**Product**
A heat-pipe heat sink with a stack of fins, for one 62 mm IGBT power module.

**Who needs it and why**
Builders of motor drives, inverters and chargers whose cabinets have little floor area but spare height. The module sits underneath and the sink stands upright in the host's air duct.

**Goals**
- Carry 300 W continuously, with the module's base plate no more than 20 K above the inlet air.
- Air from the host's fan: 3 m/s, up to 40 °C, entering one long side of the sink and leaving by the other.

**Limits**
- Room: 140 mm long, 75 mm deep, 215 mm high from the module face.
- Mass: 2.0 kg at most.
- Lead-free throughout.

**Must fit**
- Module base plate 106.4 x 61.4 mm, with four 6.4 mm holes on 93 x 48 mm. M6 screws enter from the module side, tightened to 3 to 6 N m.
- Module face flat within 0.05 mm.
- The host clamps both short ends of the sink's foot and needs at least 3 mm there beyond the module. It steadies the top in the duct, so the module carries no weight.
- One M4 earthing point, reachable with the module fitted. All metal must be connected to it.

**Volume and cost**
- 3,000 a year.
- Works cost of 90 euros at most, tooling included over five years.

**Who makes it**
- A machining and press shop.
- Its only oven reaches 200 °C, and it can't evacuate or seal vessels.
- Hand work: 30 minutes a unit at most.

**Design reasoning**

**Getting 300 W up from a small foot**

The module gives me a footprint of about 106 x 61 mm and the duct gives me height. So the heat has to enter the pipes in a short copper foot and leave them along tall legs. The module is always underneath, which helps: condensed water runs back down to the heat.

We can't evacuate or seal anything, so the pipes are bought complete, with sintered wick and water. Each bought pipe has its own cutting, filling, sealing and testing to pay for. Sixteen L-shaped pipes would give me sixteen legs, but eight U-shaped ones do the same with half as many. The cost aim settles it: eight U-pipes, all of one shape.

I take 6 mm pipe. At 300 W each carries 37.5 W. I estimate a capacity of 59 W heated from below; taking off 10% for the bends and 25% in reserve, 8 x 59 x 0.9 x 0.75 = 319 W. That estimate has to be tested. Six pipes of 8 mm would also go across the foot. But bent in the same proportion, their tighter bends grow from 13.5 to 18 mm, and the straight run that all pipes share shrinks from 41 to 32 mm. To win it back I would move the legs outward, and the middle of the fins, already 31 mm from the nearest pipe, would run cooler.

A pipe has one blunt end and one pinched end. I place the blunt leg 34 mm from the middle and the pinched leg 49 mm, and turn every second pipe end for end. That gives four rows of four legs, 16 mm apart in each row. If all pipes faced the same way, there would be two rows of eight at 8 mm, with only 1.4 mm between collars and all the heat entering the fin along two lines.

**Bends, screws and the copper foot**

The pipes lie 8 mm apart in half-round grooves of 6.1 mm, which leaves 0.05 mm a side for solder and lands of 1.9 mm between grooves. The base is copper, 114 x 66 x 8 mm. Its length gives the host's clamps 3.8 mm beyond the module at each end. Under each groove 4.95 mm of copper remains to spread the heat. A copper cover, 42 x 66 x 7 mm, is soldered over the straight runs and leads heat round into the upper half of the pipes.

The module's holes are awkward. They fall between the two outermost grooves on each side, so M6 threads break into both. The threads are whole for the first 5.1 mm. At 6 N m, greased, a screw pulls about 6 / (0.15 x 0.006) = 6.7 kN. Counting only those 5.1 mm, the shear area is about π x 6 x 5.1 x 0.75 = 72 mm², so the copper sees 93 MPa against roughly 150 MPa. A thinner plate would take thread away just where it's short.

The screws may enter 6 to 8 mm. Above each hole a pinched leg is bending upward, and a flat screw tip would meet it at about 9.1 mm. That is why the outer bend has a 15 mm radius: with 13.5 mm the pipe would come down to about 8.4 mm. The 15 mm bend ends 23 mm above the module face, while the first fin starts at 22 mm. There the pipe is off its line by only 1² / 30 = 0.03 mm, inside the solder gap. Both bends are tighter than the three diameters I'd prefer, so the pipe maker must prove them.

The M4 earth hole goes into the left end of the base, under the middle land. It clears the nearest grooves and the module face by 1.2 mm each.

**Fins that hold their own pitch**

The fins are 124 x 67 mm, of 0.5 mm aluminium. Copper would turn about 0.93 kg of fins into 3.1 kg and break the mass limit alone. I stack 86 at a pitch of 1.92 mm, which leaves gaps of 1.42 mm and about 1.3 m² of surface.

The face is 0.124 x 0.164 m, so 3 m/s brings 0.061 m³/s, and 300 W warms that by about 4.3 K. In such a narrow gap the flow is laminar, at roughly 70 W/m²K. With a fin efficiency near 0.7 the fin roots stand 300 / (70 x 1.3 x 0.7) = 4.7 K above the air. The air side thus takes less than half of my 20 K and leaves the rest to pipes, solder, copper and the grease under the module.

At 258,000 fins a year a progressive die pays. The 3,000 bases and covers don't justify one, so they are milled from flat bar, with grooves that run right through.

Each fin has a collar round every leg for the solder. The simplest spacer would be a collar tall enough to touch the next fin, but that means 1.42 mm, or 2.8 thicknesses, and I hold the draw to 2.5. So the collars are 1.2 mm high, and six folded locks on the short edges set the pitch instead. Two pegs stand on the flat floor of a notch in the fin below, so the pitch runs from one punched edge to another and doesn't depend on the fold. A barb on one peg is clinched under a flat nib. The stack becomes one block, and nobody places 86 loose fins on sixteen legs. The long edges stay plain and open to the air.

**One soldering pass below 200 °C**

The usual lead-free tin-silver-copper solder melts at about 217 °C, beyond our oven. Tin-bismuth melts at 138 °C and flows at 160 to 180 °C, which also spares the sealed pipe ends. The fins are nickel-plated so that it wets them.

Paste put on the legs first would be scraped off by the fins. I therefore pierce a slot of 3 x 1.2 mm behind each collar. In the stack the slots line up into sixteen channels, and a flat needle fills each from the top. One channel holds 6.3 mm³ a fin, and a joint needs 3.2 mm³ of paste. With the slots uppermost in the oven, the solder runs through the 0.22 mm slit above the collar and round the pipe.

**Putting it together**

1. Paste the base, keeping the threads clear, and lay in the eight pipes, pinched ends left and right in turn.
2. Paste the cover, lower it between the legs and clamp it.
3. Slide the clinched stack down over the legs onto a 7 mm spacer lying on the cover.
4. Fill the sixteen channels, turn the fixture on its side and solder everything in one pass.
5. Wash, then skim the module face, because heating may move it; 0.3 mm is left on for this. Passivate the copper.

**Check against the brief**

- 300 W at 20 K: missed by estimate. I reckon 0.065 K/W, or 19.5 K, before the grease. A 0.05 mm film at 1 W/mK adds 300 x 0.00005 / 0.0065 = 2.3 K, which makes 21.8 K. I have to enlarge the fin surface or the pipes' heated length until the sum is back under 20 K, and then test it.
- Room: met, at 124 x 67 x 191.5 mm in 140 x 75 x 215 mm.
- Mass: met, at 1.76 kg plus about 0.1 kg of solder and nickel, against 2.0 kg.
- Lead-free: met, with only copper, aluminium, nickel and tin-bismuth.
- Module fit: met, with M6 on 93 x 48 mm and the base larger than the module plate all round. The threads hold 6 N m by calculation; a torque test should confirm it.
- Flatness of 0.05 mm: to be measured on every unit after the skim.
- Clamping ledge: met, 3.8 mm where 3 mm is needed.
- Earth: met. The M4 hole is in the end face and solder joins all the metal. The host's clamp must leave the lug free.
- Oven: met, 180 °C at most in an oven that reaches 200 °C.
- Hand work: to be timed on the first batch.
- Cost: not costed. One pipe shape, one fin die and one oven pass serve it, but pipes, metal, plating, tooling and work must be added up against the 90 euros before release.

Some weak spots remain. Nothing stops a screw that is too long from reaching a pipe. That stays open: the 8 mm limit must be marked on the base's long edge, and the buyer asked to confirm the screw length. The top two fins are soldered only to the blunt legs, since the pinched ones are already necked there. More than 34 mm from the middle no pipe lies fully in its groove, so heat from the ends of the module must first travel inward through the copper. And the rating holds only with the base lowest.

design.py (build123d, millimetres) builds the pieces and their assembly, and ends with product, the parts list, where each made piece names the folder of its shop programs. Its other words: joins: how the copies of a body hold; order: each copy with the way it comes from, and how far; set: formed after fitting; part_of: the larger machine; yearly: how many are made in a year; spec: the ratings, loads, sizes and flows of such a product; tools: tool points with their payload; tolerances: datums, sizes and fits that matter, by piece.

FILE: design.py
"""Tower heat sink for a power module: eight U-shaped heat pipes, soldered into a copper base and a stack of fins."""
from math import pi

from build123d import *


# Heat pipes
PIPE_D = 6
PIPE_COUNT = 8
PIPE_PITCH = 8
INNER_ROW = 34  # blunt ends, from the middle
OUTER_ROW = 49  # pinched ends, from the middle
INNER_BEND_R = 13.5  # under the usual 3 diameters: all that fits beside the cover
OUTER_BEND_R = 15  # all that fits under the first fin; it lifts the pipe clear of the module's screws
BLUNT_LEG = 182.5  # above the axis of the straight run
BLUNT_FILLET = 0.8
DIMPLE_D = 1.6
DIMPLE_DEPTH = 0.2
PINCHED_LEG = 183.5
NECK_D = 3.6
NECK_LENGTH = 6.5
TAPER_LENGTH = 2  # inside the top collars
BEAD_D = 3
PINCH_LENGTH = 3
PINCH_DEPTH = 1.2
SOLDER_GAP = 0.05  # a side
SEAT_D = PIPE_D + 2 * SOLDER_GAP

# Base and cover
BASE_LENGTH = 114
COVER_LENGTH = 42
PLATE_WIDTH = 66
BASE_THICK = 8
COVER_THICK = 7
MODULE_HOLES = (93, 48)  # sink 62, the seat of a 62 mm IGBT module
MODULE_THREAD = 6
SCREW_DEPTH = (6, BASE_THICK)  # of the module's screws: one step of stock lengths, and over 1 short of the pipes
EARTH_THREAD = 4  # M4 for the host's earth lug, in the left end under the middle land
EARTH_CORE_D = 3.3
EARTH_THREAD_DEPTH = 8
EARTH_HOLE_DEPTH = 10.5
EARTH_AT = (-BASE_LENGTH / 2, 0, 3.2)

# Fins
FIN_LENGTH = 124
FIN_WIDTH = 67
FIN_THICK = 0.5
FIN_PITCH = 1.92
FIN_COUNT = 86
FIRST_FIN_Z = 22
COLLAR_HEIGHT = 1.2  # all that the die draws, a little short of the next fin
COLLAR_D = SEAT_D + FIN_THICK
COLLAR_ROOT_R = 0.3
COLLAR_MOUTH_R = 0.25  # leads in the pipe and the solder
# Behind each leg the feed slots line up into a channel, which a flat needle fills with paste once the stack is on
FEED_SLOT = (3, 1.2)
FEED_OFFSET = 4.3  # beside the collar and not through it, since the die draws only whole collars

# Zipper locks: two pegs fill the notch of the fin below, and one has a barb that is clinched under its nib
LOCK_WIDTH = 6.6
LOCK_HEIGHT = 2.05  # the flanges' feet straddle the folds of the fin below, which centres the fin lengthwise
FOOT_WIDTH = 1
LOCK_PLAY = 0.02
FOLD_R = 0.5
RELIEF_WIDTH = 0.8
RELIEF_DEPTH = 1.4
NOTCH_WIDTH = 3.2
NOTCH_DEPTH = 1.3  # like all depths of the lock, from the fin's top face
NIB_WIDTH = 1.2
PEG_GAP = 1.6
BARB_LENGTH = 1.1
CORNER_R = 0.25
FOLD_OUTER_R = FOLD_R + FIN_THICK
PEG_SPAN = NOTCH_WIDTH - 2 * LOCK_PLAY
PEG_DEPTH = NOTCH_DEPTH + FIN_PITCH  # the pegs stand on the flat floor of the notch below, which sets the pitch
BARB_DEPTH = FIN_PITCH + FIN_THICK + LOCK_PLAY
# The two edges of a flange, from its fold to its peg, as (from the lock's middle, depth)
FLANGE_OUTSIDE = [(LOCK_WIDTH / 2, LOCK_HEIGHT), (LOCK_WIDTH / 2 - FOOT_WIDTH, LOCK_HEIGHT),
                  (PEG_SPAN / 2, LOCK_HEIGHT - CORNER_R), (PEG_SPAN / 2, PEG_DEPTH)]
FLANGE_INSIDE = [(NOTCH_WIDTH / 2, NOTCH_DEPTH), (PEG_GAP / 2, NOTCH_DEPTH)]

PIPE_YS = [(i - (PIPE_COUNT - 1) / 2) * PIPE_PITCH for i in range(PIPE_COUNT)]
LEGS = [((-1) ** i * x, y) for i, y in enumerate(PIPE_YS) for x in (-OUTER_ROW, INNER_ROW)]
FEEDS = [(x, y + FEED_OFFSET) for x, y in LEGS]
LOCK_YS = [i * (FIN_WIDTH - LOCK_WIDTH) / 2 for i in (-1, 0, 1)]
FIN_ZS = [FIRST_FIN_Z + i * FIN_PITCH for i in range(FIN_COUNT)]
PIPE_LENGTH = BLUNT_LEG + PINCHED_LEG + INNER_ROW + OUTER_ROW - (2 - pi / 2) * (INNER_BEND_R + OUTER_BEND_R)


def grooved_plate(length, thick):
    """Flat face on z = 0, half-round pipe seats in the top."""
    with BuildPart() as plate:
        with BuildSketch(Plane.YZ):
            Rectangle(PLATE_WIDTH, thick, align=(Align.CENTER, Align.MIN))
            with Locations([(y, thick) for y in PIPE_YS]):
                Circle(SEAT_D / 2, mode=Mode.SUBTRACT)
        extrude(amount=length / 2, both=True)
    return plate.part


def make_base():
    with BuildPart() as base:
        add(grooved_plate(BASE_LENGTH, BASE_THICK))
        with GridLocations(*MODULE_HOLES, 2, 2):
            Hole(MODULE_THREAD / 2)
        with Locations(Plane(EARTH_AT, z_dir=(-1, 0, 0))):
            CounterBoreHole(EARTH_CORE_D / 2, EARTH_THREAD / 2, EARTH_THREAD_DEPTH, EARTH_HOLE_DEPTH)
    return base.part


def make_cover():
    return grooved_plate(COVER_LENGTH, COVER_THICK)


def make_heat_pipe():
    """The outside of the sealed pipe; wick, water and vapour core come with it."""
    shoulder = PINCHED_LEG - NECK_LENGTH - TAPER_LENGTH
    upright = (Align.CENTER, Align.CENTER, Align.MIN)
    with BuildPart() as pipe:
        with BuildLine(Plane.XZ):
            FilletPolyline((INNER_ROW, BLUNT_LEG), (INNER_ROW, 0), (-OUTER_ROW, 0), (-OUTER_ROW, shoulder),
                           radius=(INNER_BEND_R, OUTER_BEND_R))
        with BuildSketch(Plane((INNER_ROW, 0, BLUNT_LEG))):
            Circle(PIPE_D / 2)
        sweep()
        # Blunt end: spun shut
        fillet(pipe.edges().group_by(Axis.Z)[-1], BLUNT_FILLET)
        with Locations((INNER_ROW, 0, BLUNT_LEG - DIMPLE_DEPTH)):
            Cone(0, DIMPLE_D / 2, DIMPLE_DEPTH, align=upright, mode=Mode.SUBTRACT)
        # Filling end: necked down, pinched from the inner side and closed by a weld bead
        with Locations((-OUTER_ROW, 0, shoulder)):
            Cone(PIPE_D / 2, NECK_D / 2, TAPER_LENGTH, align=upright)
        with Locations((-OUTER_ROW, 0, shoulder + TAPER_LENGTH)):
            Cylinder(NECK_D / 2, NECK_LENGTH, align=upright)
        fillet(pipe.edges().group_by(Axis.Z)[-1], BEAD_D / 2)
        with BuildSketch(Plane.XZ):
            with Locations((NECK_D / 2 - OUTER_ROW, PINCHED_LEG - BEAD_D)):
                Polygon((0, -PINCH_LENGTH), (0, PINCH_DEPTH), (-PINCH_DEPTH, 0), align=None)
        extrude(amount=NECK_D, both=True, mode=Mode.SUBTRACT)
    return pipe.part


def fin_flange(angle=90, barbed=False):
    """Half a lock, folded down by the angle from the fin's top edge, which is the y axis."""
    spread = (FOLD_R + FIN_THICK / 2) * (90 / angle - 1)  # an open fold has a wider radius
    fold_axis = Axis((-FOLD_OUTER_R, 0, -FOLD_OUTER_R - spread), (0, 1, 0))
    with BuildPart() as leaf:
        with BuildSketch(Plane((spread, 0, -spread), x_dir=(0, 1, 0), z_dir=(-1, 0, 0))) as outline:
            Polygon((NOTCH_WIDTH / 2, FOLD_OUTER_R), (LOCK_WIDTH / 2, FOLD_OUTER_R), *FLANGE_OUTSIDE,
                    (PEG_GAP / 2, PEG_DEPTH), *reversed(FLANGE_INSIDE), align=None)
            if barbed:
                with Locations((PEG_GAP / 2, PEG_DEPTH)):
                    Rectangle(BARB_LENGTH, PEG_DEPTH - BARB_DEPTH, align=Align.MAX)
            fillet(outline.vertices().sort_by(Axis.Y)[2:], CORNER_R)
        extrude(amount=FIN_THICK)
    with BuildPart() as flange:
        with BuildSketch(Plane.YZ.offset(-FOLD_OUTER_R)) as root:
            with Locations((LOCK_WIDTH / 2, 0)):
                Rectangle((LOCK_WIDTH - NOTCH_WIDTH) / 2, FIN_THICK, align=Align.MAX)
        extrude(amount=FOLD_OUTER_R - RELIEF_DEPTH)
        revolve(root.sketch.face(), fold_axis, angle)
        add(leaf.part.rotate(fold_axis, angle - 90))
    return flange.part


def fin_lock(hook_angle):
    """A barbed flange, a plain one, and between them the nib, which stays flat."""
    hook, plain = fin_flange(hook_angle, barbed=True), fin_flange().mirror(Plane.XZ)
    with BuildPart() as lock:
        Box(RELIEF_DEPTH, NIB_WIDTH, FIN_THICK, align=(Align.MAX, Align.CENTER, Align.MAX))
        add([hook, plain])
    return lock.part


def make_fin(hook_angle=90):
    lock = fin_lock(hook_angle)
    lock_places = [Location((side * FIN_LENGTH / 2, y, FIN_THICK), (0, 0, turn))
                   for side, turn in ((1, 0), (-1, 180)) for y in LOCK_YS]
    with BuildPart() as fin:
        with BuildSketch():
            Rectangle(FIN_LENGTH, FIN_WIDTH)
            with GridLocations(FIN_LENGTH, LOCK_YS[-1], 2, len(LOCK_YS)):
                Rectangle(2 * RELIEF_DEPTH, LOCK_WIDTH + 2 * RELIEF_WIDTH, mode=Mode.SUBTRACT)
        extrude(amount=FIN_THICK)
        with Locations(lock_places):
            add(lock)
        with BuildSketch(Plane.XY.offset(FIN_THICK)):
            with Locations(LEGS):
                Circle(COLLAR_D / 2)
        extrude(amount=COLLAR_HEIGHT)
        with Locations(LEGS):
            Hole(SEAT_D / 2)
        rims = fin.edges().filter_by(lambda edge: edge.is_closed).group_by(Axis.Z)
        fillet(rims[0], COLLAR_MOUTH_R)
        fillet(rims[1], COLLAR_ROOT_R)
        with BuildSketch():
            with Locations(FEEDS):
                SlotOverall(*FEED_SLOT)
        extrude(amount=FIN_THICK, mode=Mode.SUBTRACT)
    return fin.part


if __name__ == "__main__":
    heat_pipe, fin = make_heat_pipe(), make_fin()
    assembly = Compound(children=[
        Location((0, 0, 0)) * make_base(),  # Base-1
        *[Location((0, y, BASE_THICK), (0, 0, 180 * (i % 2))) * heat_pipe for i, y in enumerate(PIPE_YS)],  # Heat pipe
        Location((0, 0, BASE_THICK + COVER_THICK), (180, 0, 0)) * make_cover(),  # Cover-1
        *[Location((0, 0, z)) * fin for z in FIN_ZS],  # Fin
    ])

PIPES = [f"Heat pipe-{i + 1}" for i in range(PIPE_COUNT)]
FINS = [f"Fin-{i + 1}" for i in range(FIN_COUNT)]
UP = [0, 0, 1]

product = {
    "name": "Heat pipe fin stack heat sink",
    "yearly": 3000,
    "part_of": "inverter",
    "pieces": {
        "Base": {"folder": "base", "material": "copper", "finish": "copper"},
        "Cover": {"folder": "cover", "material": "copper", "finish": "copper"},
        "Fin": {"folder": "fin", "material": "aluminium 1050-H14", "finish": "nickel", "set": True},
        "Heat pipe": {"bought": f"heat pipe {PIPE_D} x {PIPE_LENGTH:.0f}, U-bent, sintered wick, water",
                      "material": "copper", "finish": "copper", "grams": 37},
    },
    # Tin-bismuth paste, all joints in one pass through the reflow oven, in a fixture that lies with the feed slots uppermost
    # A fin is soldered to both legs of each pipe, but the top two only to the blunt leg, since the other is necked there
    "joins": [["Cover-1", "Base-1", "solder"],
              *[[seat, pipe, "solder"] for seat in ("Base-1", "Cover-1", *FINS) for pipe in PIPES],
              *[[upper, lower, "stake"] for lower, upper in zip(FINS, FINS[1:])]],
    "order": [
        {"put": ["Base-1"]},
        {"put": PIPES, "from": UP, "travel": PIPE_D},
        {"put": ["Cover-1"], "from": UP, "travel": BASE_THICK + PINCHED_LEG},
        # Each fin is clinched to the one below, so the stack goes on as one block, onto a spacer that lies on the cover
        {"group": "stack", "steps": [{"put": [name], "from": UP, "travel": 2 * FIN_PITCH} for name in FINS]},
        {"put": ["@stack"], "from": UP, "travel": PINCHED_LEG},
    ],
    "tolerances": {"Base": {"general": "ISO 2768-mK",
                            "datums": [[0, 0, 0], [0, -PLATE_WIDTH / 2, BASE_THICK / 2], [-BASE_LENGTH / 2, 0, BASE_THICK / 2]],
                            "features": [{"at": [0, 0, 0], "place": 0.025, "ra": 1.6}]}},  # the module face
    # The sink carries no current: volts and amps are those of the module, whose ceramic insulates it
    # The watts hold with the base lowest; module, screws, fan, earth lead and cut-out belong to the host
    "spec": {"mates": [["Base-1", "sink 62"]], "volts": 1200, "amps": 300, "watts_lost": 300,
             "cooling": "forced air, 3 m/s from the host", "ip": 0, "grams": 1760,
             "size": [FIN_LENGTH, FIN_WIDTH, BASE_THICK + PINCHED_LEG],
             "module_screws": {"thread": f"M{MODULE_THREAD}", "depth_mm": SCREW_DEPTH, "torque_Nm": [3, 6]},
             "earth_screw": {"thread": f"M{EARTH_THREAD}", "at": EARTH_AT},
             "fixing": "the host clamps both ends of the base and steadies the stack in its duct; the module carries no weight",
             "swap": {"pull": UP, "grip": "Base-1", "release": "screws", "live": False, "tools": True}},
}
